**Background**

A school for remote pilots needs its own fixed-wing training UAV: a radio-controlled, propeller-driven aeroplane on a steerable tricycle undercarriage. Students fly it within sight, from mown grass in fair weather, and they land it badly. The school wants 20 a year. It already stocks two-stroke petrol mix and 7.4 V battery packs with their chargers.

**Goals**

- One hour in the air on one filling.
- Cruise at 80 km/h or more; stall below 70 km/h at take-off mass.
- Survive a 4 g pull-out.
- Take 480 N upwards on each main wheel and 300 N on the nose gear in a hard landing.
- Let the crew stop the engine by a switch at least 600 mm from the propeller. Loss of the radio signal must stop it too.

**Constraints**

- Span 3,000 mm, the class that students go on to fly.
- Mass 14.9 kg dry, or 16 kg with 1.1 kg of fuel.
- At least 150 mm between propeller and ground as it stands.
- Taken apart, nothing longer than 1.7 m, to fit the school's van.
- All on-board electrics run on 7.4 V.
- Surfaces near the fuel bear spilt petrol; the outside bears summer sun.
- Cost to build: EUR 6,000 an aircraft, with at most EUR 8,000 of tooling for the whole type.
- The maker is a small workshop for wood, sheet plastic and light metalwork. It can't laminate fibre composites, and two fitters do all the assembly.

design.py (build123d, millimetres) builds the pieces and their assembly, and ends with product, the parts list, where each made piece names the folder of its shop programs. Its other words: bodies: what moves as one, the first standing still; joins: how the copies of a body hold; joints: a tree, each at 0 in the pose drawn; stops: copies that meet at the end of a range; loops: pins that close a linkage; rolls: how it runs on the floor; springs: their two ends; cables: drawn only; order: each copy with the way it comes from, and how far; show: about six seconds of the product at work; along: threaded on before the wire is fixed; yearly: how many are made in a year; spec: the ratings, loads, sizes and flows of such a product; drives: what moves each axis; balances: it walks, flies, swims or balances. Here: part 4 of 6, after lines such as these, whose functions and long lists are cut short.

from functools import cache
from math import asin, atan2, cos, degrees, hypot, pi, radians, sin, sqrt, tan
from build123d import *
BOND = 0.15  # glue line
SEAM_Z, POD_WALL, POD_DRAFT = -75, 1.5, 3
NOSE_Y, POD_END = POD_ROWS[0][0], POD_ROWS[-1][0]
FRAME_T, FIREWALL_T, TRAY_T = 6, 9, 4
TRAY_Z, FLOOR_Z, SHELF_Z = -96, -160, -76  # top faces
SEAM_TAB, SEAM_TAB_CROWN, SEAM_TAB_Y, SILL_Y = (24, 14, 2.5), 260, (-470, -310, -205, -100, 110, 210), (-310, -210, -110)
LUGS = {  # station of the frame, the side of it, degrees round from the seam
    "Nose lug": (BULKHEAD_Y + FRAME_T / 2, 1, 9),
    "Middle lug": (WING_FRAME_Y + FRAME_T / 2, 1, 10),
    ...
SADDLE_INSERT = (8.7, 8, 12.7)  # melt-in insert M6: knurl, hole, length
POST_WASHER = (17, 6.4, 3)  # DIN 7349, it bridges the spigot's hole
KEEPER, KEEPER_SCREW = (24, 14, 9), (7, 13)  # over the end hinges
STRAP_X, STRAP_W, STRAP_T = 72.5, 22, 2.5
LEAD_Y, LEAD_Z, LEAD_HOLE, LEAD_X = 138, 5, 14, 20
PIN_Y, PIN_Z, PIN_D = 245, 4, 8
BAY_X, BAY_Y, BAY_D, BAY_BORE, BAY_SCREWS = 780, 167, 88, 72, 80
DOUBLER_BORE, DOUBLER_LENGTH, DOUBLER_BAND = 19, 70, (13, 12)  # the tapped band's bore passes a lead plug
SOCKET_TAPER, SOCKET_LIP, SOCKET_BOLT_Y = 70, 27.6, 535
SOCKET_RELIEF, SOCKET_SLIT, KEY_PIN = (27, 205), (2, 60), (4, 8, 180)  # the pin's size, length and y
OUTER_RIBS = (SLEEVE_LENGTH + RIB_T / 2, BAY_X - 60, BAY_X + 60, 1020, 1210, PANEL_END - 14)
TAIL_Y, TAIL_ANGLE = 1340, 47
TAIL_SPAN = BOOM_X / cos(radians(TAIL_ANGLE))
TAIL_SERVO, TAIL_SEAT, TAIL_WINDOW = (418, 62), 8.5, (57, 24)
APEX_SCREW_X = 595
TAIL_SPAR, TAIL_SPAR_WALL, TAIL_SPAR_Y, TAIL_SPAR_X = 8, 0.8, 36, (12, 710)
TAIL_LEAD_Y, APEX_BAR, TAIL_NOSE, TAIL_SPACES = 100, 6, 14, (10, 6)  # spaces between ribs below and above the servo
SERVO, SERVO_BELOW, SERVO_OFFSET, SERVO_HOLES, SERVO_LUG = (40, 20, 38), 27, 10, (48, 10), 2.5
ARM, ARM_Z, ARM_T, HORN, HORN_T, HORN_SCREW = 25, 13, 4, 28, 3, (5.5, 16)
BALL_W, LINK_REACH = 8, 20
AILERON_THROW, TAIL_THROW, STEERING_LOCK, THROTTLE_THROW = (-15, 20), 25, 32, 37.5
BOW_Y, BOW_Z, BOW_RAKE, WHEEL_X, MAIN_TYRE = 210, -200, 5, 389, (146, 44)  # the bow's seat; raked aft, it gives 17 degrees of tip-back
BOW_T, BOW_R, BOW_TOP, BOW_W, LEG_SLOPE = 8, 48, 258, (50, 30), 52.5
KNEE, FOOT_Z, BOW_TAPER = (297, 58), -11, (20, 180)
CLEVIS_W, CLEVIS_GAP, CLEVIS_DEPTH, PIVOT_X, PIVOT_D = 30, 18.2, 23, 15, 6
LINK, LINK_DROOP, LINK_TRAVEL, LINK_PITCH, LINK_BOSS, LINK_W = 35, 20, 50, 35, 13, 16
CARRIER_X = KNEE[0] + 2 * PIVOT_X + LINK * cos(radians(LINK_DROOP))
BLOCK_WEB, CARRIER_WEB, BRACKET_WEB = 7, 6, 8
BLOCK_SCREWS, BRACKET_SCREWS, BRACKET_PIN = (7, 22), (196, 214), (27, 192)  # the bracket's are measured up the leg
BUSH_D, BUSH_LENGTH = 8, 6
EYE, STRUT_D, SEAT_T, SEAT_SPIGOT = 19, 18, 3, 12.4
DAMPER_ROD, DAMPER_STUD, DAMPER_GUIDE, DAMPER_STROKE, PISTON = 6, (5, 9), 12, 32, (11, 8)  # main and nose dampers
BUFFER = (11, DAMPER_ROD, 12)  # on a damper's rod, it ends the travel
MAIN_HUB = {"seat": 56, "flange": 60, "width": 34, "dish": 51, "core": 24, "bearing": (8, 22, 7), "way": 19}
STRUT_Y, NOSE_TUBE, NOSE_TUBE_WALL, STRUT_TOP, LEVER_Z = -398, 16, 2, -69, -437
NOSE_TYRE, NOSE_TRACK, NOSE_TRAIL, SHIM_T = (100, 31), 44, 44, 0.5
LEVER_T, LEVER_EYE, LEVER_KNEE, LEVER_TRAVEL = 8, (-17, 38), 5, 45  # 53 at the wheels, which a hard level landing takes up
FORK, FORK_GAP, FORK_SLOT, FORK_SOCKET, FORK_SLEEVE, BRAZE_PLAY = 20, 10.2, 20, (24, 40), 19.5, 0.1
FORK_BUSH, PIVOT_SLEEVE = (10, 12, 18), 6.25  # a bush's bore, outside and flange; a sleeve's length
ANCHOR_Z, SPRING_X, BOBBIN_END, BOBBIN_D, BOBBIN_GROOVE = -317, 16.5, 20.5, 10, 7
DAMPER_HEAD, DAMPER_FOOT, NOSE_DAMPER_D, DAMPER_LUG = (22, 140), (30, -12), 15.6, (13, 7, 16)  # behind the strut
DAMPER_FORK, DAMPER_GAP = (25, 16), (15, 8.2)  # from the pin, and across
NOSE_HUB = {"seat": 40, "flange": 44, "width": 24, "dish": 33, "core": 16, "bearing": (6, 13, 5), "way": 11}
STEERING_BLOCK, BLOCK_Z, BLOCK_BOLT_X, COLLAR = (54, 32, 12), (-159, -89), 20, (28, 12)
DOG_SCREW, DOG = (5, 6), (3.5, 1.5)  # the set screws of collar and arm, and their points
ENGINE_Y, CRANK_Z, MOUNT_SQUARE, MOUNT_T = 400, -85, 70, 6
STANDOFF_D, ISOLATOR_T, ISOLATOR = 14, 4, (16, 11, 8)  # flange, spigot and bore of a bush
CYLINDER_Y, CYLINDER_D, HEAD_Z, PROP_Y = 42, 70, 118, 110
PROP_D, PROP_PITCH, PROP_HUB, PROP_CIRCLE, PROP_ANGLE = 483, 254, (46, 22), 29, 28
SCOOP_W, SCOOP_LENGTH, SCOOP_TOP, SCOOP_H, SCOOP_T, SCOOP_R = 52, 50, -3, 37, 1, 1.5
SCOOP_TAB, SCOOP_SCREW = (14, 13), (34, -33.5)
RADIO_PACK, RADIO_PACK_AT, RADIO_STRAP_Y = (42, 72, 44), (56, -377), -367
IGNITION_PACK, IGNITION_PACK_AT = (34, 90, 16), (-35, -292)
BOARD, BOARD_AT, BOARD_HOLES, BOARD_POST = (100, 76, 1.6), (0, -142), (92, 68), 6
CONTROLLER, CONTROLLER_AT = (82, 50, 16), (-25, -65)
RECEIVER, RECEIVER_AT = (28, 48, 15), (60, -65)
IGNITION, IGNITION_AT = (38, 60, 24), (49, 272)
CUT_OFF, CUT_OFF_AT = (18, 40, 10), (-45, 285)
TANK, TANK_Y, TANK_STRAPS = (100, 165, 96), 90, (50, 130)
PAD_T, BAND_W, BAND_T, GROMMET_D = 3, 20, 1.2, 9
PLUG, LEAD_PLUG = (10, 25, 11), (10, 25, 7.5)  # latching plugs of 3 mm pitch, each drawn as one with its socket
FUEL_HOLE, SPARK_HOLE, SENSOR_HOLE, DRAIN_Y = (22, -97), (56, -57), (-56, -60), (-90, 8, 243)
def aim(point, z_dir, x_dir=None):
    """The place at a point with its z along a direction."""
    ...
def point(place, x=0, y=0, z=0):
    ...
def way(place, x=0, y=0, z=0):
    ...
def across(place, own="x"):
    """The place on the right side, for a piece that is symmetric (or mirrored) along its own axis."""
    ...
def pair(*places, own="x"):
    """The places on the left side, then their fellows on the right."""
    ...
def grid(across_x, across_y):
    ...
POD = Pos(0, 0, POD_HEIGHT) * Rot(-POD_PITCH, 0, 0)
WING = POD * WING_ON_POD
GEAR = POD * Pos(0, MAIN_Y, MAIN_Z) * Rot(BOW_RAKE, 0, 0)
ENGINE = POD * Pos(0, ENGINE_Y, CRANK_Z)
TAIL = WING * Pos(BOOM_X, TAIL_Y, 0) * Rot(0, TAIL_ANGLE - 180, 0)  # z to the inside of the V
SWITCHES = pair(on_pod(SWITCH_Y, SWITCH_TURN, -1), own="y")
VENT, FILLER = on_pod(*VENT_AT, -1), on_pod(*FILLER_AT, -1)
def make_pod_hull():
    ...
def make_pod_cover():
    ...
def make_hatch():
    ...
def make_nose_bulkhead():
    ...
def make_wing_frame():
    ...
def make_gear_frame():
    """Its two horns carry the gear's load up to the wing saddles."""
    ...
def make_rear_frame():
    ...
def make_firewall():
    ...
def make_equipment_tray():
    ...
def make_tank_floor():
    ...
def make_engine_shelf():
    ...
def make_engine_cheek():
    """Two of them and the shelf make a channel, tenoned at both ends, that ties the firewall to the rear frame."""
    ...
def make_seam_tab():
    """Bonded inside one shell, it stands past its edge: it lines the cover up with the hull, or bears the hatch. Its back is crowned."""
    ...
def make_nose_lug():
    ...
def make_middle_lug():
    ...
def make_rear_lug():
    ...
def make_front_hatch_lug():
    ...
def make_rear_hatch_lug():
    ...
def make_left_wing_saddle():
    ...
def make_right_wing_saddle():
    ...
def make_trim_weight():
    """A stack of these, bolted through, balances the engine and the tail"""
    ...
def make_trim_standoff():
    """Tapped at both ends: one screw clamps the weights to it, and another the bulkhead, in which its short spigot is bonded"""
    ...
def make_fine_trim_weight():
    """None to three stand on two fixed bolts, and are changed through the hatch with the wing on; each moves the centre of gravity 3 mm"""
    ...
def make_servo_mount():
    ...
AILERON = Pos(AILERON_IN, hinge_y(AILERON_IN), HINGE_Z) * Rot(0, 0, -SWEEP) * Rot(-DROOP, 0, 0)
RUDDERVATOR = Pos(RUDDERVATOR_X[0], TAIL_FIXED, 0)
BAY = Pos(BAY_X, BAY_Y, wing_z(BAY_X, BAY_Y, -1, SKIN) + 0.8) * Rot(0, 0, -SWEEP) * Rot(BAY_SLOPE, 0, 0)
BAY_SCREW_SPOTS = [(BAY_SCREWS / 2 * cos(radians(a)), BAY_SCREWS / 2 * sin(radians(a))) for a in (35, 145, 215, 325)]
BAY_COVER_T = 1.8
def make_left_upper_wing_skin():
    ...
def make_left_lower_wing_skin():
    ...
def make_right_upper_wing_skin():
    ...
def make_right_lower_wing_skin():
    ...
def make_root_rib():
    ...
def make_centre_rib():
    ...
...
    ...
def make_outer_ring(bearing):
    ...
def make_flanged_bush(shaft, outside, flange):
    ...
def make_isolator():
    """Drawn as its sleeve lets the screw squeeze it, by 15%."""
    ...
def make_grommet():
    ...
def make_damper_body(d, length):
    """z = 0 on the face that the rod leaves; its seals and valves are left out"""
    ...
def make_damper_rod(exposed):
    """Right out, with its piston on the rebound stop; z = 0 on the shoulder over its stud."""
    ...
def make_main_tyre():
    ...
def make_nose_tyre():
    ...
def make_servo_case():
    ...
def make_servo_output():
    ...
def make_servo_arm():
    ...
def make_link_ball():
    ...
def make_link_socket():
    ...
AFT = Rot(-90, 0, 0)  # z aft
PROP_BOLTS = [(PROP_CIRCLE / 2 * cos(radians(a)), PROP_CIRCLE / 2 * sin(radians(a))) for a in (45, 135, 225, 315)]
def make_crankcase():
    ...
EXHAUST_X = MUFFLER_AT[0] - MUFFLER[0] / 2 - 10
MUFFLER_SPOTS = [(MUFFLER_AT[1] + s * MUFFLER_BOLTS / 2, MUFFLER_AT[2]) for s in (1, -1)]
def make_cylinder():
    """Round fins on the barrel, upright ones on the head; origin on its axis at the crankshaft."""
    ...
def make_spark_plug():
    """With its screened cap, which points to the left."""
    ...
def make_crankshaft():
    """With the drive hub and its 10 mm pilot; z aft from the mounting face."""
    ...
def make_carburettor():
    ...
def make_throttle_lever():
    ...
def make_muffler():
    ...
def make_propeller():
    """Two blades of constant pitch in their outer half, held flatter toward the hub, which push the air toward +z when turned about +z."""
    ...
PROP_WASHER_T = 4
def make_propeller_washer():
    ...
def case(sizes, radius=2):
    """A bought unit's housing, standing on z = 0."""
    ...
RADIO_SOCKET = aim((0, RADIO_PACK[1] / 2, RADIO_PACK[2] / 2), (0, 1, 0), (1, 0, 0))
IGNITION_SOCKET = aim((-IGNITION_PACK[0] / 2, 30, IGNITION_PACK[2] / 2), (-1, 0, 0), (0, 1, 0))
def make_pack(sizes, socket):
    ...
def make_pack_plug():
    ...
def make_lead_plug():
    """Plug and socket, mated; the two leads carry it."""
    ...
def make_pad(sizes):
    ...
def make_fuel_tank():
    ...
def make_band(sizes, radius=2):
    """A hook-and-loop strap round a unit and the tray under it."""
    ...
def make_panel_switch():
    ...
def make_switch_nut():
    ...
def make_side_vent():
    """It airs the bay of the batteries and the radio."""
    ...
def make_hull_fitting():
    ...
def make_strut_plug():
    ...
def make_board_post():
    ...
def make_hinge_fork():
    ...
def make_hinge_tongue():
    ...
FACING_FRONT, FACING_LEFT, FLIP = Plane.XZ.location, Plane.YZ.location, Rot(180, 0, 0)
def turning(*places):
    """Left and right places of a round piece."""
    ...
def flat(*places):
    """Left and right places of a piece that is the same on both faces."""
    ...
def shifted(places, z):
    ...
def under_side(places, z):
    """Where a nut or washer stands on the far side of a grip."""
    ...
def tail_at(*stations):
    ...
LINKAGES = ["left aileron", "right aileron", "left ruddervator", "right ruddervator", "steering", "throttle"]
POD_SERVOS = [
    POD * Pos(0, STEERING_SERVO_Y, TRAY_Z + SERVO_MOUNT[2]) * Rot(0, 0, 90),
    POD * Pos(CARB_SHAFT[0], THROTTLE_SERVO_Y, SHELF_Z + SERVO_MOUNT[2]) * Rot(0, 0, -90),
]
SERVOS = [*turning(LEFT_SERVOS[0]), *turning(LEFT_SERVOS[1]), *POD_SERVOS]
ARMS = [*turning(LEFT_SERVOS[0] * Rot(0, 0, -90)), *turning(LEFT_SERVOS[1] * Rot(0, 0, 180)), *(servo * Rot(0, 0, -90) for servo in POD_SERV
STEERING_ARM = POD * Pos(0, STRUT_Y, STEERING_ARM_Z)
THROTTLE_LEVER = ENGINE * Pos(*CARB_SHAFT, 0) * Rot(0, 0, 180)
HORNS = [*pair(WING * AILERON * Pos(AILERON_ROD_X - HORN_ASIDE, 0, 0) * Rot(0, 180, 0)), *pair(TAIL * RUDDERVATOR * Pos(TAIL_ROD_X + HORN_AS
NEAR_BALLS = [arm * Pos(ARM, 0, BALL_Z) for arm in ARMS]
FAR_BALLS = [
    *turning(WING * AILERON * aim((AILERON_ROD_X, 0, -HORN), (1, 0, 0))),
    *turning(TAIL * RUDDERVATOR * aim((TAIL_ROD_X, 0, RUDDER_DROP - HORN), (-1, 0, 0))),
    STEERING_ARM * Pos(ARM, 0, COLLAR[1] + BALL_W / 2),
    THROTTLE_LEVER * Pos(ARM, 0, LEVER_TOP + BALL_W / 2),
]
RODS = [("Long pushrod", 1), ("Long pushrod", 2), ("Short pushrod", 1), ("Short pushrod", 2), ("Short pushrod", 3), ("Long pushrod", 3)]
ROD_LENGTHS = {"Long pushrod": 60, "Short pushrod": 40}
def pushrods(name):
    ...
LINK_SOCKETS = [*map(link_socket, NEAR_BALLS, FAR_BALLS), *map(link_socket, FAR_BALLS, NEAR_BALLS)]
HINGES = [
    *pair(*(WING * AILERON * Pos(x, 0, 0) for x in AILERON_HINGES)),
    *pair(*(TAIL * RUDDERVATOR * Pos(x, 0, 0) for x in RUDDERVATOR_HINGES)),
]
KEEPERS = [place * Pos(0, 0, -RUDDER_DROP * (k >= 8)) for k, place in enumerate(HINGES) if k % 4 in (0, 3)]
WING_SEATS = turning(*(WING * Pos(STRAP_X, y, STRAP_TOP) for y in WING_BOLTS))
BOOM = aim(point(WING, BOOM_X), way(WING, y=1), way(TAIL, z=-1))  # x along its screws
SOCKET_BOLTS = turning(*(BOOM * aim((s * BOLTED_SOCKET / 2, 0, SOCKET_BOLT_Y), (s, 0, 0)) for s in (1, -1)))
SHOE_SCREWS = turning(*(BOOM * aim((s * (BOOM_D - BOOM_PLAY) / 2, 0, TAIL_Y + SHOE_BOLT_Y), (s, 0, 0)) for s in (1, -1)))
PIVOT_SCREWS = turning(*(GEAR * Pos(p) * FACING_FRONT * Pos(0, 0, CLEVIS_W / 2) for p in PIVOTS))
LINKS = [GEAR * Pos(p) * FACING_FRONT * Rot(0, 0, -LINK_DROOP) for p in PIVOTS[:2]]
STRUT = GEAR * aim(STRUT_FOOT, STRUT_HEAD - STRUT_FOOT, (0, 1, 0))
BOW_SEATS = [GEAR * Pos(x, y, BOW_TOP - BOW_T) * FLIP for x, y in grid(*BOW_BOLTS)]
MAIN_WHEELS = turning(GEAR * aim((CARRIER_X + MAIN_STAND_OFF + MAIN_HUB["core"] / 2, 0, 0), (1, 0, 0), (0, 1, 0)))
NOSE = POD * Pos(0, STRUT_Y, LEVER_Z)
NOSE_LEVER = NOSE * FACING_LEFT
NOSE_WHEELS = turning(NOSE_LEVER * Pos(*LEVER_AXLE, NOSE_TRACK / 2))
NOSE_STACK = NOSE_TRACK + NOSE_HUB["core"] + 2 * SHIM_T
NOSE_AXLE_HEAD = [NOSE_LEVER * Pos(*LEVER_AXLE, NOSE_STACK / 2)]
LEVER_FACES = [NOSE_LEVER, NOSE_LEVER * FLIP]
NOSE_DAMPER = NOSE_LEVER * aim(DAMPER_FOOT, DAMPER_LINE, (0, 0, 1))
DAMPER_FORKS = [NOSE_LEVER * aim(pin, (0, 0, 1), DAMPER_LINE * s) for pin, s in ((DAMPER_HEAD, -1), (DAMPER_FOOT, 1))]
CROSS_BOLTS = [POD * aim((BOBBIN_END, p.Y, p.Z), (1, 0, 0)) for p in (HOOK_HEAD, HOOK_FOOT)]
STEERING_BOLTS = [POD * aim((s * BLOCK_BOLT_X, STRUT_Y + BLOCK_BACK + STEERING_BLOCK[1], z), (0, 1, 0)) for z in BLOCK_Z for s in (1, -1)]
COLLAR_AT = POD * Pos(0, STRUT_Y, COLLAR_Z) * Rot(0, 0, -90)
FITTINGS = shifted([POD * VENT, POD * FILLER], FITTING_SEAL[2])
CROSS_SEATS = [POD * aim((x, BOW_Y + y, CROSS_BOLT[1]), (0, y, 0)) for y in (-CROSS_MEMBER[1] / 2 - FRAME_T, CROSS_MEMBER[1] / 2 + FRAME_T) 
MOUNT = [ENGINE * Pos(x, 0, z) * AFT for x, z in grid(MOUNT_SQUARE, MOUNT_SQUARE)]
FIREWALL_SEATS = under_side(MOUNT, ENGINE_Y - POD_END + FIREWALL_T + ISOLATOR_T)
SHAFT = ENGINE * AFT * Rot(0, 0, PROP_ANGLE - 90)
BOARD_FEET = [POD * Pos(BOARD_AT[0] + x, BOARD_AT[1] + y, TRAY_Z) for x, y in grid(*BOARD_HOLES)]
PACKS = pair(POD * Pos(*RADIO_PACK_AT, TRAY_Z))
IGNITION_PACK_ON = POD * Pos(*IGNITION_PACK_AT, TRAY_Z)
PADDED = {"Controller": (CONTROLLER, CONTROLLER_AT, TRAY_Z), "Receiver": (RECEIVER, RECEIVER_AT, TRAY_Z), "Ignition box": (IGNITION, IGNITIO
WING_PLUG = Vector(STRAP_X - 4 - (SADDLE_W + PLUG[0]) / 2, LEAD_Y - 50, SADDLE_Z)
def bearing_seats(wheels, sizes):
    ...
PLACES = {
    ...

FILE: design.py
    "Servo cover screw": turning(*(WING * BAY * Pos(x, y, -BAY_COVER_T) * FLIP for x, y in BAY_SCREW_SPOTS)),
    "Aileron": flat(WING * AILERON),
    "Root strap": pair(WING * Pos(STRAP_X, 0, 0)),
    "Wing washer": WING_SEATS,
    "Wing bolt": shifted(WING_SEATS, WASHER[6][2]),
    # booms and tail
    "Boom": turning(BOOM * Pos(0, 0, BOOM_Y[0])),
    "Boom doubler": turning(BOOM * Pos(0, 0, SOCKET_BOLT_Y - DOUBLER_LENGTH / 2)),
    "Boom bolt": SOCKET_BOLTS,
    "Shoe screw": SHOE_SCREWS,
    "Boom shoe": flat(TAIL),
    "Tail skin": flat(TAIL),
    "Mirrored tail skin": flat(TAIL),
    "Tail spar": flat(TAIL * Pos(0, TAIL_SPAR_Y, 0)),
    "Tail rib": tail_at(*TAIL_RIBS),
    "Tail foam rib": tail_at(*TAIL_FOAM_RIBS),
    "Tail nose core": flat(TAIL * Pos(TAIL_BAYS[0][0] + BOND, TAIL_NOSE, 0)),
    "Tail servo mount": flat(TAIL),
    "Ruddervator spar": flat(TAIL * RUDDERVATOR_SPAR),
    "Left apex rib": [TAIL],
    "Right apex rib": [across(TAIL, "z")],
    "Apex joiner": [aim(point(TAIL, TAIL_SPAN, TAIL_SPAR_Y), way(WING, y=-1), (1, 0, 0))],
    "Apex screw": turning(TAIL * Pos(APEX_SCREW_X, TAIL_SPAR_Y, TAIL_SPAR / 2)),
    "Ruddervator": flat(TAIL * RUDDERVATOR),
    # hinges, servos and linkages
    "Hinge fork": HINGES,
    "Hinge tongue": HINGES,
    "Control horn": HORNS,
    "Hinge keeper": KEEPERS,
    "Keeper screw": [keeper * Pos(s * KEEPER_SCREW[0], KEEPER_SCREW[1], KEEPER[2]) for keeper in KEEPERS for s in (1, -1)],
    "Horn screw": [horn * Pos(s * HORN_SCREW[0], HORN_SCREW[1], HORN_SEAT) for horn in HORNS for s in (1, -1)],
    "Servo mount": POD_SERVOS,
    "Servo case": SERVOS,
    "Servo output": ARMS,
    "Servo screw": [servo * Pos(SERVO_OFFSET + x, y, SERVO_LUG) for servo in SERVOS for x, y in grid(*SERVO_HOLES)],
    "Servo arm": ARMS,
    "Arm screw": shifted(ARMS, ARM_Z + ARM_T),
    "Link ball": NEAR_BALLS + FAR_BALLS,
    "Link socket": LINK_SOCKETS,
    "Rod nut": [socket * aim((LINK_REACH, 0, 0), (1, 0, 0), (0, 1, 0)) for socket in LINK_SOCKETS],
    **{name: pushrods(name) for name in ROD_LENGTHS},
    "Link screw": shifted(NEAR_BALLS + FAR_BALLS[4:], BALL_W / 2),
    "Horn bolt": shifted(FAR_BALLS[:4], BALL_W / 2),
    "Horn nut": under_side(FAR_BALLS[:4], BALL_W / 2 + HORN_T),
    # main gear
    "Gear cross member": [POD * Pos(0, BOW_Y, BOW_Z)],
    "Cross member washer": CROSS_SEATS,
    "Cross member screw": shifted(CROSS_SEATS, WIDE_WASHER[6][2]),
    "Main gear bow": [GEAR],
    "Bow washer": BOW_SEATS,
    "Bow screw": shifted(BOW_SEATS, WASHER[6][2]),
    "Leg block": flat(GEAR * Pos(KNEE[0], 0, 0) * FACING_FRONT),
    "Strut bracket": flat(GEAR * LEG * FACING_FRONT),

    "Leg screw": turning(*(GEAR * aim((KNEE[0] - BOW_T, 0, z), (-1, 0, 0)) for z in BLOCK_SCREWS), *(GEAR * LEG * aim((-BOW_T, 0, z), (-1, 0, 0)) for z in BRACKET_SCREWS)),
    "Wheel carrier": flat(GEAR * Pos(CARRIER_X, 0, 0) * Rot(0, 0, 180) * FACING_FRONT),
    "Gear link": flat(*LINKS),
    "Link bush": turning(*(link * Pos(x, 0, 0) * face * Pos(0, 0, LINK_W / 2) for link in LINKS for x in (0, LINK) for face in (Location(), FLIP))),
    "Pivot screw": PIVOT_SCREWS,
    "Pivot nut": under_side(PIVOT_SCREWS, CLEVIS_W),
    "Strut eye": flat(GEAR * aim(STRUT_FOOT, (0, -1, 0), STRUT_HEAD - STRUT_FOOT), GEAR * aim(STRUT_HEAD, (0, -1, 0), STRUT_FOOT - STRUT_HEAD)),
    "Strut body": turning(STRUT * Pos(0, 0, BODY_Z)),
    "Strut rod": turning(STRUT * Pos(0, 0, EYE)),
    "Spring seat": turning(STRUT * Pos(0, 0, EYE), STRUT * Pos(0, 0, BODY_Z) * FLIP),
    "Main spring": turning(STRUT * Pos(0, 0, SPRING_FOOT)),
    "Rubber buffer": turning(STRUT * Pos(0, 0, EYE + SEAT_LENGTH)),
    "Main axle": turning(GEAR * aim((CARRIER_X - CARRIER_WEB, 0, 0), (-1, 0, 0))),
    "Main axle spacer": shifted(MAIN_WHEELS, -MAIN_HUB["core"] / 2 - MAIN_STAND_OFF),
    "Main bearing spacer": shifted(MAIN_WHEELS, -SPACERS["Main bearing spacer"][2] / 2),
    "Main nut spacer": shifted(MAIN_WHEELS, MAIN_HUB["core"] / 2),
    "Main axle nut": shifted(MAIN_WHEELS, MAIN_HUB["core"] / 2 + SPACERS["Main nut spacer"][2]),
    "Main inner ring": bearing_seats(MAIN_WHEELS, MAIN_HUB),
    "Main outer ring": bearing_seats(MAIN_WHEELS, MAIN_HUB),
    "Main hub": MAIN_WHEELS,
    "Main tyre": MAIN_WHEELS,
    # nose gear
    "Steering block": [POD * Pos(0, STRUT_Y, z) for z in BLOCK_Z],
    "Steering block bolt": STEERING_BOLTS,
    "Steering block washer": under_side(STEERING_BOLTS, STEERING_BLOCK[1] + FRAME_T),
    "Steering block nut": under_side(STEERING_BOLTS, STEERING_BLOCK[1] + FRAME_T + WASHER[4][2]),
    "Nose strut": [NOSE],
    "Nose fork": [NOSE_LEVER],
    "Damper lug": [NOSE * Pos(0, 0, DAMPER_HEAD[1])],
    "Thrust collar": [COLLAR_AT],
    "Steering arm": [STEERING_ARM],
    "Strut plug": [POD * Pos(0, STRUT_Y, STRUT_TOP)],
    "Set screw": [place * aim((0, NOSE_TUBE / 2 + DOG_SCREW[1] - DOG[1], COLLAR[1] / 2), (0, 1, 0)) for place in (COLLAR_AT, STEERING_ARM)],
    "Nose lever": [NOSE_LEVER],
    "Lever bush": [face * Pos(0, 0, FORK_GAP / 2) * FLIP for face in LEVER_FACES],
    "Pivot sleeve": shifted(LEVER_FACES, LEVER_T / 2),
    "Lever pivot": shifted([NOSE_LEVER], LEVER_T / 2 + PIVOT_SLEEVE),
    "Nose nut": [*under_side([NOSE_LEVER], LEVER_T / 2 + PIVOT_SLEEVE), *under_side(NOSE_AXLE_HEAD, NOSE_STACK)],
    "Nose damper body": shifted([NOSE_DAMPER], DAMPER_FORK[0] + NOSE_ROD),
    "Nose damper rod": shifted([NOSE_DAMPER], DAMPER_FORK[0]),
    "Nose bumper": shifted([NOSE_DAMPER], DAMPER_FORK[0]),
    "Damper fork": DAMPER_FORKS,
    "Damper pin": shifted(DAMPER_FORKS, DAMPER_FORK[1] / 2),
    "Damper nut": under_side(DAMPER_FORKS, DAMPER_FORK[1] / 2),
    "Upper bobbin": turning(CROSS_BOLTS[0] * FLIP),
    "Lower bobbin": turning(CROSS_BOLTS[1] * FLIP),
    "Bobbin bolt": CROSS_BOLTS,
    "Bobbin nut": under_side(CROSS_BOLTS, 2 * BOBBIN_END),
    "Nose spring": turning(POD * aim((HOOK_HEAD + HOOK_FOOT) / 2, HOOK_HEAD - HOOK_FOOT, (1, 0, 0)) * Pos(0, 0, -NOSE_SPRING_LENGTH / 2)),
    "Nose axle": NOSE_AXLE_HEAD,
    "Nose axle spacer": shifted(NOSE_WHEELS, -NOSE_HUB["core"] / 2 - NOSE_STAND_OFF),
    "Nose bearing spacer": shifted(NOSE_WHEELS, -SPACERS["Nose bearing spacer"][2] / 2),
    "Nose shim": shifted(NOSE_WHEELS, NOSE_HUB["core"] / 2),
    "Nose inner ring": bearing_seats(NOSE_WHEELS, NOSE_HUB),
    "Nose outer ring": bearing_seats(NOSE_WHEELS, NOSE_HUB),
    "Nose hub": NOSE_WHEELS,
    "Nose tyre": NOSE_WHEELS,
    # engine
    "Isolator": [*shifted(MOUNT, POD_END - ENGINE_Y), *shifted(FIREWALL_SEATS, -ISOLATOR_T)],
    "Isolator sleeve": shifted(MOUNT, POD_END - ENGINE_Y - FIREWALL_T - ISOLATOR_T),
    "Firewall grommet": [POD * Pos(x, POD_END, z) * AFT for x, z in (FUEL_HOLE, SPARK_HOLE, SENSOR_HOLE)],
    "Engine standoff": shifted(MOUNT, -STANDOFF_LENGTH),
    "Firewall washer": FIREWALL_SEATS,
    "Firewall screw": shifted(FIREWALL_SEATS, WIDE_WASHER[5][2]),
    "Engine screw": shifted(MOUNT, MOUNT_T),
    "Engine crankcase": [ENGINE],
    "Engine cylinder": [ENGINE * Pos(0, CYLINDER_Y, 0)],
    "Spark plug": [ENGINE * Pos(0, CYLINDER_Y, 0)],
    "Engine crankshaft": [SHAFT],
    "Carburettor": [ENGINE],
    "Throttle lever": [THROTTLE_LEVER],
    "Muffler": [ENGINE],
    "Muffler screw": [ENGINE * aim((EXHAUST_X + 10, y, z), (1, 0, 0)) for y, z in MUFFLER_SPOTS],
    "Propeller": [SHAFT * Pos(0, 0, PROP_Y)],
    "Propeller washer": [SHAFT * Pos(0, 0, PROP_Y + PROP_HUB[1])],
    "Propeller screw": [SHAFT * Pos(x, y, PROP_Y + PROP_HUB[1] + PROP_WASHER_T) for x, y in PROP_BOLTS],
    "Air scoop": [POD * Pos(0, POD_END, SCOOP_TOP)],
    "Scoop screw": [POD * aim((s * SCOOP_SCREW[0], POD_END + SCOOP_T, SCOOP_SCREW[1]), (0, 1, 0)) for s in (1, -1)],
    # fuel and electrics
    "Fuel tank": [POD * Pos(0, TANK_Y, FLOOR_Z)],
    "Vent fitting": FITTINGS[:1],
    "Fuelling valve": FITTINGS[1:],
    "Fitting seal": [POD * VENT, POD * FILLER],
    "Fitting nut": under_side([POD * VENT, POD * FILLER], POD_WALL + 0.15),
    "Tank strap": [POD * Pos(0, y, FLOOR_Z) for y in TANK_STRAPS],
    "Radio battery": PACKS,
    "Radio battery strap": pair(POD * Pos(RADIO_PACK_AT[0], RADIO_STRAP_Y, TRAY_Z)),
    "Ignition battery": [IGNITION_PACK_ON],
    "Ignition battery strap": [IGNITION_PACK_ON],
    "Pack plug": [*(pack * RADIO_SOCKET for pack in PACKS), IGNITION_PACK_ON * IGNITION_SOCKET],
    "Board post": BOARD_FEET,
    "Power board": [POD * Pos(*BOARD_AT, TRAY_Z + BOARD_POST)],
    "Board screw": shifted(BOARD_FEET, BOARD_POST + BOARD[2]),
    "Board nut": under_side(BOARD_FEET, TRAY_T),
    **{f"{name} pad": [POD * Pos(*at, top)] for name, (_, at, top) in PADDED.items()},
    **{name: [POD * Pos(*at, top + PAD_T)] for name, (_, at, top) in PADDED.items()},
    "Power switch": [POD * SWITCHES[0]],
    "Stop switch": [POD * SWITCHES[1]],
    "Switch nut": [POD * place * Pos(0, 0, -POD_WALL - 0.45) for place in SWITCHES],
    "Wing plug": pair(POD * Pos(WING_PLUG) * Pos(0, 0, -PLUG[2] / 2)),
    "Lead plug": pair(
        WING * Pos(BAY_X - 30, LEAD_Y - 2, LEAD_Z) * Rot(0, 0, 90),
        TAIL * Pos(0, BOOM_Y[0] - 20 - TAIL_Y, 0),
        TAIL * Pos(TAIL_SERVO[0] - 12, TAIL_LEAD_Y, 0) * Rot(0, 0, -90),
    ),
}


def copies(name, piece):
    return [place * piece for place in PLACES[name]]


if __name__ == "__main__":
    assembly = Compound(children=[
        *copies("Pod hull", make_pod_hull()),  # Pod hull
        *copies("Pod cover", make_pod_cover()),  # Pod cover
        *copies("Hatch", make_hatch()),  # Hatch
        *copies("Side vent", make_side_vent()),  # Side vent
        *copies("Nose bulkhead", make_nose_bulkhead()),  # Nose bulkhead
        *copies("Wing frame", make_wing_frame()),  # Wing frame
        *copies("Gear frame", make_gear_frame()),  # Gear frame
        *copies("Rear frame", make_rear_frame()),  # Rear frame
        *copies("Firewall", make_firewall()),  # Firewall
        *copies("Equipment tray", make_equipment_tray()),  # Equipment tray
        *copies("Tank floor", make_tank_floor()),  # Tank floor
        *copies("Engine shelf", make_engine_shelf()),  # Engine shelf
        *copies("Engine cheek", make_engine_cheek()),  # Engine cheek
        *copies("Seam tab", make_seam_tab()),  # Seam tab
        *copies("Left wing saddle", make_left_wing_saddle()),  # Left wing saddle
        *copies("Right wing saddle", make_right_wing_saddle()),  # Right wing saddle
        *copies("Nose lug", make_nose_lug()),  # Nose lug
        *copies("Middle lug", make_middle_lug()),  # Middle lug
        *copies("Rear lug", make_rear_lug()),  # Rear lug
        *copies("Front hatch lug", make_front_hatch_lug()),  # Front hatch lug
        *copies("Rear hatch lug", make_rear_hatch_lug()),  # Rear hatch lug
        *copies("Saddle insert", make_insert(6, *SADDLE_INSERT[1:])),  # Saddle insert
        *copies("Lug insert", make_insert(3, 4, 6)),  # Lug insert
        *copies("Lug washer", ring(*WASHER[3])),  # Lug washer
        *copies("Cover screw", make_button_screw(3, 8)),  # Cover screw
        *copies("Hatch screw", make_button_screw(3, 8)),  # Hatch screw
        *copies("Trim weight", make_trim_weight()),  # Trim weight
        *copies("Trim standoff", make_trim_standoff()),  # Trim standoff
        *copies("Trim bolt", make_cap_screw(6, 55)),  # Trim bolt
        *copies("Standoff screw", make_cap_screw(6, 20)),  # Standoff screw
        *copies("Standoff washer", ring(*POST_WASHER)),  # Standoff washer
        *copies("Bulkhead washer", ring(*WIDE_WASHER[6])),  # Bulkhead washer
        *copies("Fine trim weight", make_fine_trim_weight()),  # Fine trim weight
        *copies("Fine trim bolt", make_hexagon_bolt(6, 55)),  # Fine trim bolt
        *copies("Fine trim nut", make_nut(6)),  # Fine trim nut
        *copies("Trim washer", ring(*WASHER[6])),  # Trim washer
        *copies("Trim nut", make_lock_nut(6)),  # Trim nut
        *copies("Left upper wing skin", make_left_upper_wing_skin()),  # Left upper wing skin
        *copies("Left lower wing skin", make_left_lower_wing_skin()),  # Left lower wing skin
        *copies("Right upper wing skin", make_right_upper_wing_skin()),  # Right upper wing skin
        *copies("Right lower wing skin", make_right_lower_wing_skin()),  # Right lower wing skin
        *copies("Root rib", make_root_rib()),  # Root rib
        *copies("Foam rib", make_foam_rib()),  # Foam rib
        *copies("Bolt rib", make_bolt_rib()),  # Bolt rib
        *copies("Centre rib", make_centre_rib()),  # Centre rib
        *copies("Outer rib 1", make_outer_rib(1)),  # Outer rib 1
        *copies("Outer rib 2", make_outer_rib(2)),  # Outer rib 2
        *copies("Outer rib 3", make_outer_rib(3)),  # Outer rib 3
        *copies("Outer rib 4", make_outer_rib(4)),  # Outer rib 4
        *copies("Outer rib 5", make_outer_rib(5)),  # Outer rib 5
        *copies("Outer rib 6", make_outer_rib(6)),  # Outer rib 6
        *copies("Front spar web", make_front_spar_web()),  # Front spar web
        *copies("Rear spar web", make_rear_spar_web()),  # Rear spar web
        *copies("Stringer 1", make_stringer(1)),  # Stringer 1
        *copies("Stringer 2", make_stringer(2)),  # Stringer 2
        *copies("Stringer 3", make_stringer(3)),  # Stringer 3
        *copies("Stringer 4", make_stringer(4)),  # Stringer 4
        *copies("Box end rib", make_box_rib()),  # Box end rib
        *copies("Box foam rib", make_box_rib()),  # Box foam rib
        *copies("Front box web", make_box_web(1)),  # Front box web
        *copies("Rear box web", make_box_web(2)),  # Rear box web
        *copies("Upper box sheet", make_box_sheet(1)),  # Upper box sheet
        *copies("Lower box sheet", make_box_sheet(-1)),  # Lower box sheet
        *copies("Inner stringer 1", make_inner_stringer(1)),  # Inner stringer 1
        *copies("Inner stringer 2", make_inner_stringer(2)),  # Inner stringer 2
        *copies("Inner nose core", make_inner_nose_core()),  # Inner nose core
        *copies("Left nose core", make_left_nose_core()),  # Left nose core
        *copies("Right nose core", make_right_nose_core()),  # Right nose core
        *copies("Sleeve block", make_sleeve_block()),  # Sleeve block
        *copies("Boom cradle", make_boom_cradle()),  # Boom cradle
        *copies("Joiner sleeve", make_joiner_sleeve()),  # Joiner sleeve
        *copies("Wing joiner", make_wing_joiner()),  # Wing joiner
        *copies("Alignment pin", make_dowel(PIN_D, 40)),  # Alignment pin
        *copies("Boom socket", make_boom_socket()),  # Boom socket
        *copies("Key pin", make_dowel(*KEY_PIN[:2])),  # Key pin
        *copies("Aileron spar", make_aileron_spar()),  # Aileron spar
        *copies("Left wing tip", make_left_wing_tip()),  # Left wing tip
        *copies("Right wing tip", make_right_wing_tip()),  # Right wing tip
        *copies("Left servo frame", make_left_servo_frame()),  # Left servo frame
        *copies("Right servo frame", make_right_servo_frame()),  # Right servo frame
        *copies("Left servo cover", make_left_servo_cover()),  # Left servo cover
        *copies("Right servo cover", make_right_servo_cover()),  # Right servo cover
        *copies("Servo cover screw", make_tapping_screw(2.9, 9.5)),  # Servo cover screw
        *copies("Aileron", make_aileron()),  # Aileron
        *copies("Root strap", make_root_strap()),  # Root strap
        *copies("Wing washer", ring(*WASHER[6])),  # Wing washer
        *copies("Wing bolt", make_button_screw(6, 50)),  # Wing bolt
        *copies("Boom", make_boom()),  # Boom
        *copies("Boom doubler", make_boom_doubler()),  # Boom doubler
        *copies("Boom bolt", make_cap_screw(4, 8)),  # Boom bolt
        *copies("Shoe screw", make_tapping_screw(2.9, 6.5)),  # Shoe screw
        *copies("Boom shoe", make_boom_shoe()),  # Boom shoe
        *copies("Tail skin", make_tail_skin()),  # Tail skin
        *copies("Mirrored tail skin", make_mirrored_tail_skin()),  # Mirrored tail skin
        *copies("Tail spar", make_tail_spar()),  # Tail spar
        *copies("Tail rib", make_tail_rib()),  # Tail rib
        *copies("Tail nose core", make_tail_nose_core()),  # Tail nose core
        *copies("Tail foam rib", make_tail_rib()),  # Tail foam rib
        *copies("Tail servo mount", make_tail_servo_mount()),  # Tail servo mount
        *copies("Ruddervator spar", make_ruddervator_spar()),  # Ruddervator spar
        *copies("Left apex rib", make_left_apex_rib()),  # Left apex rib
        *copies("Right apex rib", make_right_apex_rib()),  # Right apex rib
        *copies("Apex joiner", make_apex_joiner()),  # Apex joiner
        *copies("Apex screw", make_cap_screw(3, 8)),  # Apex screw
        *copies("Ruddervator", make_ruddervator()),  # Ruddervator
        *copies("Hinge fork", make_hinge_fork()),  # Hinge fork
        *copies("Hinge tongue", make_hinge_tongue()),  # Hinge tongue
        *copies("Hinge keeper", make_hinge_keeper()),  # Hinge keeper
        *copies("Keeper screw", make_tapping_screw(2.9, 9.5)),  # Keeper screw
        *copies("Control horn", make_control_horn()),  # Control horn
        *copies("Horn screw", make_tapping_screw(2.2, 9.5)),  # Horn screw
        *copies("Servo mount", make_servo_mount()),  # Servo mount
        *copies("Servo case", make_servo_case()),  # Servo case
        *copies("Servo output", make_servo_output()),  # Servo output
        *copies("Servo screw", make_tapping_screw(2.9, 9.5)),  # Servo screw
        *copies("Servo arm", make_servo_arm()),  # Servo arm
        *copies("Arm screw", make_button_screw(3, 6)),  # Arm screw
        *copies("Link ball", make_link_ball()),  # Link ball
        *copies("Link socket", make_link_socket()),  # Link socket
        *copies("Long pushrod", make_pushrod(ROD_LENGTHS["Long pushrod"])),  # Long pushrod
        *copies("Short pushrod", make_pushrod(ROD_LENGTHS["Short pushrod"])),  # Short pushrod
        *copies("Rod nut", make_nut(3)),  # Rod nut
        *copies("Link screw", make_cap_screw(3, 12)),  # Link screw
        *copies("Horn bolt", make_cap_screw(3, 16)),  # Horn bolt
        *copies("Horn nut", make_lock_nut(3)),  # Horn nut
        *copies("Gear cross member", make_gear_cross_member()),  # Gear cross member
        *copies("Cross member washer", ring(*WIDE_WASHER[6])),  # Cross member washer
        *copies("Cross member screw", make_cap_screw(6, 20)),  # Cross member screw
        *copies("Main gear bow", make_main_gear_bow()),  # Main gear bow
        *copies("Bow washer", ring(*WASHER[6])),  # Bow washer
        *copies("Bow screw", make_cap_screw(6, 25)),  # Bow screw
        *copies("Leg block", make_leg_block()),  # Leg block
        *copies("Strut bracket", make_strut_bracket()),  # Strut bracket
        *copies("Leg screw", make_cap_screw(5, 16)),  # Leg screw
        *copies("Wheel carrier", make_wheel_carrier()),  # Wheel carrier
        *copies("Gear link", make_gear_link()),  # Gear link
        *copies("Link bush", make_flanged_bush(PIVOT_D, BUSH_D, 12)),  # Link bush
        *copies("Pivot screw", make_shoulder_screw(6, 30)),  # Pivot screw
        *copies("Pivot nut", make_lock_nut(5)),  # Pivot nut
        *copies("Strut eye", make_strut_eye()),  # Strut eye
        *copies("Strut rod", make_damper_rod(BODY_Z - EYE)),  # Strut rod
        *copies("Spring seat", make_spring_seat()),  # Spring seat
        *copies("Main spring", make_main_spring()),  # Main spring
        *copies("Strut body", make_damper_body(STRUT_D, BODY_LENGTH)),  # Strut body
        *copies("Rubber buffer", ring(*BUFFER)),  # Rubber buffer
        *copies("Main axle", make_shoulder_screw(8, 60)),  # Main axle
        *copies("Main axle spacer", make_spacer("Main axle spacer")),  # Main axle spacer
        *copies("Main bearing spacer", make_spacer("Main bearing spacer")),  # Main bearing spacer
        *copies("Main nut spacer", make_spacer("Main nut spacer")),  # Main nut spacer
        *copies("Main axle nut", make_lock_nut(6)),  # Main axle nut
        *copies("Main inner ring", make_inner_ring(MAIN_HUB["bearing"])),  # Main inner ring
        *copies("Main outer ring", make_outer_ring(MAIN_HUB["bearing"])),  # Main outer ring
        *copies("Main hub", make_main_hub()),  # Main hub
        *copies("Main tyre", make_main_tyre()),  # Main tyre
        *copies("Steering block", make_steering_block()),  # Steering block
        *copies("Steering block bolt", make_cap_screw(4, 45)),  # Steering block bolt
        *copies("Steering block washer", ring(*WASHER[4])),  # Steering block washer
        *copies("Steering block nut", make_lock_nut(4)),  # Steering block nut
        *copies("Nose strut", make_nose_strut()),  # Nose strut
        *copies("Nose fork", make_nose_fork()),  # Nose fork
        *copies("Damper lug", make_damper_lug()),  # Damper lug
        *copies("Thrust collar", make_thrust_collar()),  # Thrust collar
        *copies("Steering arm", make_steering_arm()),  # Steering arm
        *copies("Strut plug", make_strut_plug()),  # Strut plug
        *copies("Set screw", make_dog_screw()),  # Set screw
        *copies("Nose lever", make_nose_lever()),  # Nose lever
        *copies("Lever bush", make_flanged_bush(*FORK_BUSH)),  # Lever bush
        *copies("Pivot sleeve", make_spacer("Pivot sleeve")),  # Pivot sleeve
        *copies("Lever pivot", make_shoulder_screw(6, 20)),  # Lever pivot
        *copies("Nose nut", make_lock_nut(5)),  # Nose nut
        *copies("Nose damper body", make_damper_body(NOSE_DAMPER_D, NOSE_BODY)),  # Nose damper body
        *copies("Nose damper rod", make_damper_rod(NOSE_ROD)),  # Nose damper rod
        *copies("Nose bumper", ring(*BUFFER)),  # Nose bumper
        *copies("Damper fork", make_damper_fork()),  # Damper fork
        *copies("Damper pin", make_shoulder_screw(6, 16)),  # Damper pin
        *copies("Damper nut", make_lock_nut(5)),  # Damper nut
        *copies("Upper bobbin", make_upper_bobbin()),  # Upper bobbin
        *copies("Lower bobbin", make_lower_bobbin()),  # Lower bobbin
        *copies("Bobbin bolt", make_cap_screw(5, 55)),  # Bobbin bolt
        *copies("Bobbin nut", make_lock_nut(5)),  # Bobbin nut
        *copies("Nose spring", make_nose_spring()),  # Nose spring
        *copies("Nose axle", make_shoulder_screw(6, 60)),  # Nose axle
        *copies("Nose axle spacer", make_spacer("Nose axle spacer")),  # Nose axle spacer
        *copies("Nose bearing spacer", make_spacer("Nose bearing spacer")),  # Nose bearing spacer
        *copies("Nose shim", ring(8, 6.1, SHIM_T)),  # Nose shim
        *copies("Nose inner ring", make_inner_ring(NOSE_HUB["bearing"])),  # Nose inner ring
        *copies("Nose outer ring", make_outer_ring(NOSE_HUB["bearing"])),  # Nose outer ring
        *copies("Nose hub", make_nose_hub()),  # Nose hub
        *copies("Nose tyre", make_nose_tyre()),  # Nose tyre
        *copies("Isolator", make_isolator()),  # Isolator
        *copies("Isolator sleeve", make_spacer("Isolator sleeve")),  # Isolator sleeve
        *copies("Firewall grommet", make_grommet()),  # Firewall grommet
        *copies("Engine standoff", make_engine_standoff()),  # Engine standoff
        *copies("Firewall washer", ring(*WIDE_WASHER[5])),  # Firewall washer
        *copies("Firewall screw", make_cap_screw(5, 30)),  # Firewall screw
        *copies("Engine screw", make_cap_screw(5, 16)),  # Engine screw
        *copies("Engine crankcase", make_crankcase()),  # Engine crankcase
        *copies("Engine cylinder", make_cylinder()),  # Engine cylinder
        *copies("Spark plug", make_spark_plug()),  # Spark plug
        *copies("Engine crankshaft", make_crankshaft()),  # Engine crankshaft
        *copies("Carburettor", make_carburettor()),  # Carburettor
        *copies("Throttle lever", make_throttle_lever()),  # Throttle lever
        *copies("Muffler", make_muffler()),  # Muffler
        *copies("Muffler screw", make_cap_screw(5, 20)),  # Muffler screw
        *copies("Propeller", make_propeller()),  # Propeller
        *copies("Propeller washer", make_propeller_washer()),  # Propeller washer
        *copies("Propeller screw", make_cap_screw(5, 35)),  # Propeller screw
        *copies("Air scoop", make_air_scoop()),  # Air scoop
        *copies("Scoop screw", make_tapping_screw(2.9, 9.5)),  # Scoop screw
        *copies("Fuel tank", make_fuel_tank()),  # Fuel tank
        *copies("Vent fitting", make_hull_fitting()),  # Vent fitting
        *copies("Fuelling valve", make_hull_fitting()),  # Fuelling valve
        *copies("Fitting seal", ring(*FITTING_SEAL)),  # Fitting seal
        *copies("Fitting nut", make_nut(6)),  # Fitting nut
        *copies("Tank strap", make_band(TANK, 12)),  # Tank strap
        *copies("Radio battery", make_pack(RADIO_PACK, RADIO_SOCKET)),  # Radio battery
        *copies("Radio battery strap", make_band(RADIO_PACK)),  # Radio battery strap
        *copies("Ignition battery", make_pack(IGNITION_PACK, IGNITION_SOCKET)),  # Ignition battery
        *copies("Ignition battery strap", make_band(IGNITION_PACK)),  # Ignition battery strap
        *copies("Pack plug", make_pack_plug()),  # Pack plug
        *copies("Board post", make_board_post()),  # Board post
        *copies("Power board", make_power_board()),  # Power board
        *copies("Board screw", make_cap_screw(3, 16)),  # Board screw
        *copies("Board nut", make_lock_nut(3)),  # Board nut
        *copies("Controller pad", make_pad(CONTROLLER)),  # Controller pad
        *copies("Controller", case(CONTROLLER)),  # Controller
        *copies("Receiver pad", make_pad(RECEIVER)),  # Receiver pad
        *copies("Receiver", case(RECEIVER)),  # Receiver
        *copies("Ignition box pad", make_pad(IGNITION)),  # Ignition box pad
        *copies("Ignition box", case(IGNITION)),  # Ignition box
        *copies("Ignition cut-off pad", make_pad(CUT_OFF)),  # Ignition cut-off pad
        *copies("Ignition cut-off", case(CUT_OFF)),  # Ignition cut-off
        *copies("Power switch", make_panel_switch()),  # Power switch
        *copies("Stop switch", make_panel_switch()),  # Stop switch
        *copies("Switch nut", make_switch_nut()),  # Switch nut
        *copies("Wing plug", case(PLUG, 1)),  # Wing plug
        *copies("Lead plug", make_lead_plug()),  # Lead plug
    ])

# ---------------------------------------------------------------- the product

WHITE, NYLON, BLACK, ALLOY, FOAM = "white paint", "white plastic", "black plastic", "aluminium 6061-T6", "#e4dcc0 foam"

HINGE, BALL_LINK, WIDE_M6 = "pinned nylon hinge point 4.6", "ball link M3", "ISO 7093 wide washer M6"
SERVO_UNIT = "digital servo 7.4 V 2.9 N m, coreless motor, steel gears 300:1, two ball bearings, potentiometer"
ENGINE_UNIT = "two-stroke petrol engine (piston motor) 40 cc 3.3 kW with carburettor and Hall sensor"
MAIN_DAMPER = "hydraulic damper 18 x 6, stroke 32, 250 N s/m each way, 800 N, with rebound stop and M5 ends"
NOSE_DAMPER_UNIT = "hydraulic damper 15 x 6, stroke 32, 250 N s/m in and 600 out, 800 N, with rebound stop and M5 ends"
BOX_LAMINATE, BUFFER_RING = "carbon sheet 0.5, fibres at 45 degrees, cut to 393 x 156", "polyurethane buffer 11 x 6 x 12, 90 Shore A"
CARBON, HARD_ALLOY, CHROME_MOLY, SIDES = "carbon fibre", "aluminium 7075-T6", "alloy steel 42CrMo4", ("left", "right")


def made(name, material, finish, **more):
    return name, {"folder": name.lower().replace(" ", "_"), "material": material, "finish": finish, **more}


def bought(name, what, **more):
    return name, {"bought": what, **more}


def tapped(d, start, end):
    return {"male": False, "d": d, "pitch": {3: 0.5, 5: 0.8, 6: 1}[d], "from": list(start), "to": list(end)}


def male(d, start, end):
    return {"male": True, "d": d, "pitch": {5: 0.8, 6: 1, 19: 1}[d], "from": [0, 0, start], "to": [0, 0, end]}


def shoulder_screw(name, d, length):
    head, height, _, thread, threaded = SHOULDER[d]
    grams = round(0.00785 * pi / 4 * (head**2 * height + d**2 * length + thread**2 * threaded))
    return bought(name, f"ISO 7379 shoulder screw {d} x {length}, hardened and ground", finish="steel", material="steel", grams=grams, threads=[male(thread, -length, -length - threaded)])


def damper(body, rod, what, length, grams):
    stud, threaded = DAMPER_STUD
    ends = ((body, "aluminium", length, length + threaded), (rod, "chrome", 0, -threaded))
    return [bought(name, what, finish=finish, material="steel", grams=mass, threads=[male(stud, start, end)]) for (name, finish, start, end), mass in zip(ends, grams)]


def every(*names):
    return [f"{name}-{k + 1}" for name in names for k in range(len(PLACES[name]))]


def share(part, parts, *names):
    """One of several equal shares of each piece's copies."""
    return [copy for name in names for k, copy in enumerate(every(name)) if k * parts // len(PLACES[name]) == part]


def half(side, *names):
    return share(side, 2, *names)


def xyz(vector):
    return [round(v, 4) for v in vector]


def handed(vector, side):
    return xyz((-vector.X if side else vector.X, vector.Y, vector.Z))


def hinge(name, on, moves, at, axis, **more):
    return {"name": name, "type": "hinge", "on": on, "moves": moves, "at": xyz(at), "axis": xyz(axis), **more}


def put(names, direction=None, travel=30, **more):
    names = [names] if isinstance(names, str) else list(names)
    return {"put": names} | ({"from": xyz(direction), "travel": travel} if direction else {}) | more


def place_of(copy):
    name, _, number = copy.rpartition("-")
    return PLACES[name][int(number) - 1]


def drive_in(names, travel=20):
    """Steps for screws, nuts, washers and rings, each along its own axis."""
    steps = {}
    for copy in names:
        steps.setdefault(tuple(xyz(way(place_of(copy), z=1))), []).append(copy)
    return [put(together, direction, travel) for direction, together in steps.items()]


def group(name, *steps):
    return {"group": name, "steps": list(steps)}


def joined(how, names, *others):
    return [[name, other, how] for name in names for other in others]


UPWARD, DOWNWARD, AFTWARD, FORWARD, LEFTWARD, RIGHTWARD = (way(POD, *v) for v in ((0, 0, 1), (0, 0, -1), (0, 1, 0), (0, -1, 0), (1, 0, 0), (-1, 0, 0)))
OUTWARD = (LEFTWARD, RIGHTWARD)
bodies, joins, joints, loops, stops, springs, drives = {"airframe": []}, [], [], [], [], [], []

# Screws into metal take medium thread lock, or a nylon patch where they lie on ASA, which thread lock crazes; neither is drawn
# The foam is closed-cell structural PET, 100 kg/m3, and is bonded to the skins with epoxy.

FRAMES = every("Nose bulkhead", "Wing frame", "Gear frame", "Rear frame", "Firewall")
joins += joined("glue", [*FRAMES, "Equipment tray-1"], "Pod hull-1")
for tray, front, rear in (("Equipment tray-1", 0, 1), ("Tank floor-1", 1, 2), ("Engine shelf-1", 3, 4), ("Engine cheek-1", 3, 4), ("Engine cheek-2", 3, 4), ("Left wing saddle-1", 1, 3), ("Right wing saddle-1", 1, 3)):
    joins += joined("glue", [tray], FRAMES[front], FRAMES[rear])
for k, (lug, frame) in enumerate(zip(LUGS, (0, 1, 4, 0, 1))):
    joins += joined("glue", every(lug), FRAMES[frame])
    joins += [[insert, copy, "press"] for insert, copy in zip(share(k, len(LUGS), "Lug insert"), every(lug))]
joins += joined("glue", ["Gear cross member-1"], *FRAMES[2:4])
joins += joined("glue", every("Engine cheek"), "Engine shelf-1") + joined("glue", every("Left wing saddle", "Right wing saddle"), "Gear frame-1")
HULL_TABS, SILLS = ([tab for side in (0, 1) for tab in half(side, "Seam tab")[part]] for part in (slice(len(SEAM_TAB_Y)), slice(len(SEAM_TAB_Y), None)))
joins += joined("glue", HULL_TABS, "Pod hull-1") + joined("glue", SILLS + every("Side vent"), "Pod cover-1")
joins += joined("glue", every("Firewall grommet"), "Firewall-1")
joins += joined("glue", every("Trim standoff"), "Nose bulkhead-1")
joins += [["Servo mount-1", "Equipment tray-1", "glue"], ["Servo mount-2", "Engine shelf-1", "glue"]]
for unit, (_, _, top) in PADDED.items():
    joins += joined("glue", [f"{unit} pad-1"], f"{unit}-1", "Equipment tray-1" if top == TRAY_Z else "Engine shelf-1")
joins += joined("tie", every("Tank strap"), "Fuel tank-1", "Tank floor-1")
for strap, pack, plug in zip(every("Radio battery strap", "Ignition battery strap"), every("Radio battery", "Ignition battery"), every("Pack plug")):
    joins += [*joined("tie", [strap], pack, "Equipment tray-1"), [plug, pack, "press"]]

# Servos and pushrods: each servo works its surface through a four-bar linkage, and the ranges are the throws set in the controller.
WORKED = ["left aileron", "right aileron", "left ruddervator", "right ruddervator", "nose strut", "throttle lever"]
FLAP_AXES = [(WING * AILERON, AILERON_THROW), (TAIL * RUDDERVATOR, (-TAIL_THROW, TAIL_THROW))]

for k, name in enumerate(LINKAGES):
    near, far, rod = k + 1, k + 7, "{}-{}".format(*RODS[k])
    bodies[f"{name} servo arm"] = [*share(k, 6, "Servo output", "Servo arm", "Arm screw"), f"Link ball-{near}", f"Link screw-{near}"]
    bodies[f"{name} pushrod"] = [rod, *(f"{piece}-{end}" for piece in ("Link socket", "Rod nut") for end in (near, far))]
    if k < 4:
        line, throw = FLAP_AXES[k // 2]
        strip = f"{('Aileron', 'Ruddervator')[k // 2]}-{k % 2 + 1}"
        bodies[name] = [strip, *share(k, 4, "Hinge tongue", "Hinge keeper", "Keeper screw", "Control horn", "Horn screw", "Horn bolt", "Horn nut"), f"Link ball-{far}"]
        joins += joined("glue", share(k, 4, "Hinge tongue", "Control horn"), strip)
        joins += joined("glue", share(k, 4, "Hinge fork"), strip.replace("-", " spar-"))
        joints.append(hinge(name, "airframe", name, handed(point(line), k % 2), handed(way(line, x=-1 if k % 2 else 1), k % 2), range=list(throw)))
    else:
        throw = [s * (STEERING_LOCK, THROTTLE_THROW)[k - 4] for s in (-1, 1)]
        joints.append(hinge(name, "airframe", WORKED[k], point((STEERING_ARM, THROTTLE_LEVER)[k - 4]), UPWARD, range=throw))
    joints.append(hinge(f"{name} servo", "airframe", f"{name} servo arm", point(SERVOS[k]), way(SERVOS[k], z=1)))
    link = hinge(f"{name} link", f"{name} servo arm", f"{name} pushrod", point(NEAR_BALLS[k]), way(NEAR_BALLS[k], z=1))
    loop = {"between": [f"{name} pushrod", WORKED[k]], "at": xyz(point(FAR_BALLS[k])), "axis": xyz(way(FAR_BALLS[k], z=1))}
    skew = {"type": "ball"} if "ruddervator" in name else {}  # there the servo's shaft is square to the hinge line
    joints.append(link | skew)
    loops.append(loop | skew)
    gain = (HORN, HORN - RUDDER_DROP, ARM)[k // 2] / ARM
    drives.append({"joint": name, "by": share(k, 6, "Servo case", "Servo output"), "rated": round(1.8 * gain, 1), "peak": round(2.9 * gain, 1), "speed": round(500 / gain)})
bodies["throttle lever"] = ["Throttle lever-1", "Link ball-12", "Link screw-8"]

bodies["propeller"] = every("Engine crankshaft", "Propeller", "Propeller washer", "Propeller screw")
joints.append(hinge("propeller", "airframe", "propeller", point(SHAFT), AFTWARD))
drives.append({"joint": "propeller", "by": ["Engine crankcase-1", "Engine crankshaft-1"], "rated": 4.2, "peak": 5, "speed": 45000})

# Nose gear: two springs carry the lever, and its damper has both its stops
bodies["nose strut"] = [*every("Nose strut", "Nose fork", "Damper lug", "Lever bush", "Strut plug", "Thrust collar", "Steering arm", "Set screw", "Upper bobbin", "Nose spring"), "Bobbin bolt-1", "Bobbin nut-1", "Link ball-11", "Link screw-7"]
bodies["nose lever"] = [*every("Nose lever", "Pivot sleeve", "Lever pivot", "Nose nut", "Lower bobbin", "Nose axle", "Nose axle spacer", "Nose bearing spacer", "Nose shim", "Nose inner ring"), "Bobbin bolt-2", "Bobbin nut-2"]
bodies["nose damper"] = ["Nose damper body-1", *half(0, "Damper fork", "Damper pin", "Damper nut")]
bodies["nose damper rod"] = ["Nose damper rod-1", "Nose bumper-1", *half(1, "Damper fork", "Damper pin", "Damper nut")]
joints += [
    hinge("nose suspension", "nose strut", "nose lever", point(NOSE), LEFTWARD, range=[0, LEVER_TRAVEL]),
    hinge("nose damper head", "nose strut", "nose damper", point(DAMPER_FORKS[0]), LEFTWARD),
    {"name": "nose damper", "type": "slide", "on": "nose damper", "moves": "nose damper rod", "at": xyz(point(NOSE_DAMPER)), "axis": xyz(way(NOSE_DAMPER, z=1)), "range": [0, round(NOSE_STROKE, 2)]},
]
loops.append({"between": ["nose damper rod", "nose lever"], "at": xyz(point(NOSE_DAMPER)), "axis": xyz(LEFTWARD)})
stops += [{"joint": "nose damper", "at": at, "between": [other, "Nose damper body-1"]} for at, other in ((0, "Nose damper rod-1"), (round(NOSE_STROKE, 2), "Nose bumper-1"))]
stops += [{"joint": "steering", "at": s * STEERING_LOCK, "between": ["Steering arm-1", "Nose bulkhead-1"]} for s in (-1, 1)]
joins += joined("solder", every("Nose fork", "Damper lug"), "Nose strut-1")  # silver braze, by torch
joins += joined("press", every("Lever bush"), "Nose fork-1") + [["Strut plug-1", "Nose strut-1", "press"], ["Alignment pin-1", "Root rib-1", "glue"]]

INNER_RIBS, DROP_RIBS = ["Root rib", "Foam rib", "Bolt rib", "Centre rib"], [f"Outer rib {k + 1}" for k in range(len(OUTER_RIBS))]
WEBS, STRINGER_NAMES = ["Front spar web", "Rear spar web"], [name for name in PLACES if "stringer" in name.lower()]
BOX_RIB_NAMES, BOX_WEBS, BOX_SHEETS = ["Box end rib", "Box foam rib"], ["Front box web", "Rear box web"], ["Lower box sheet", "Upper box sheet"]
TAIL_RIB_NAMES = ["Tail rib", "Tail foam rib", "Tail servo mount"]
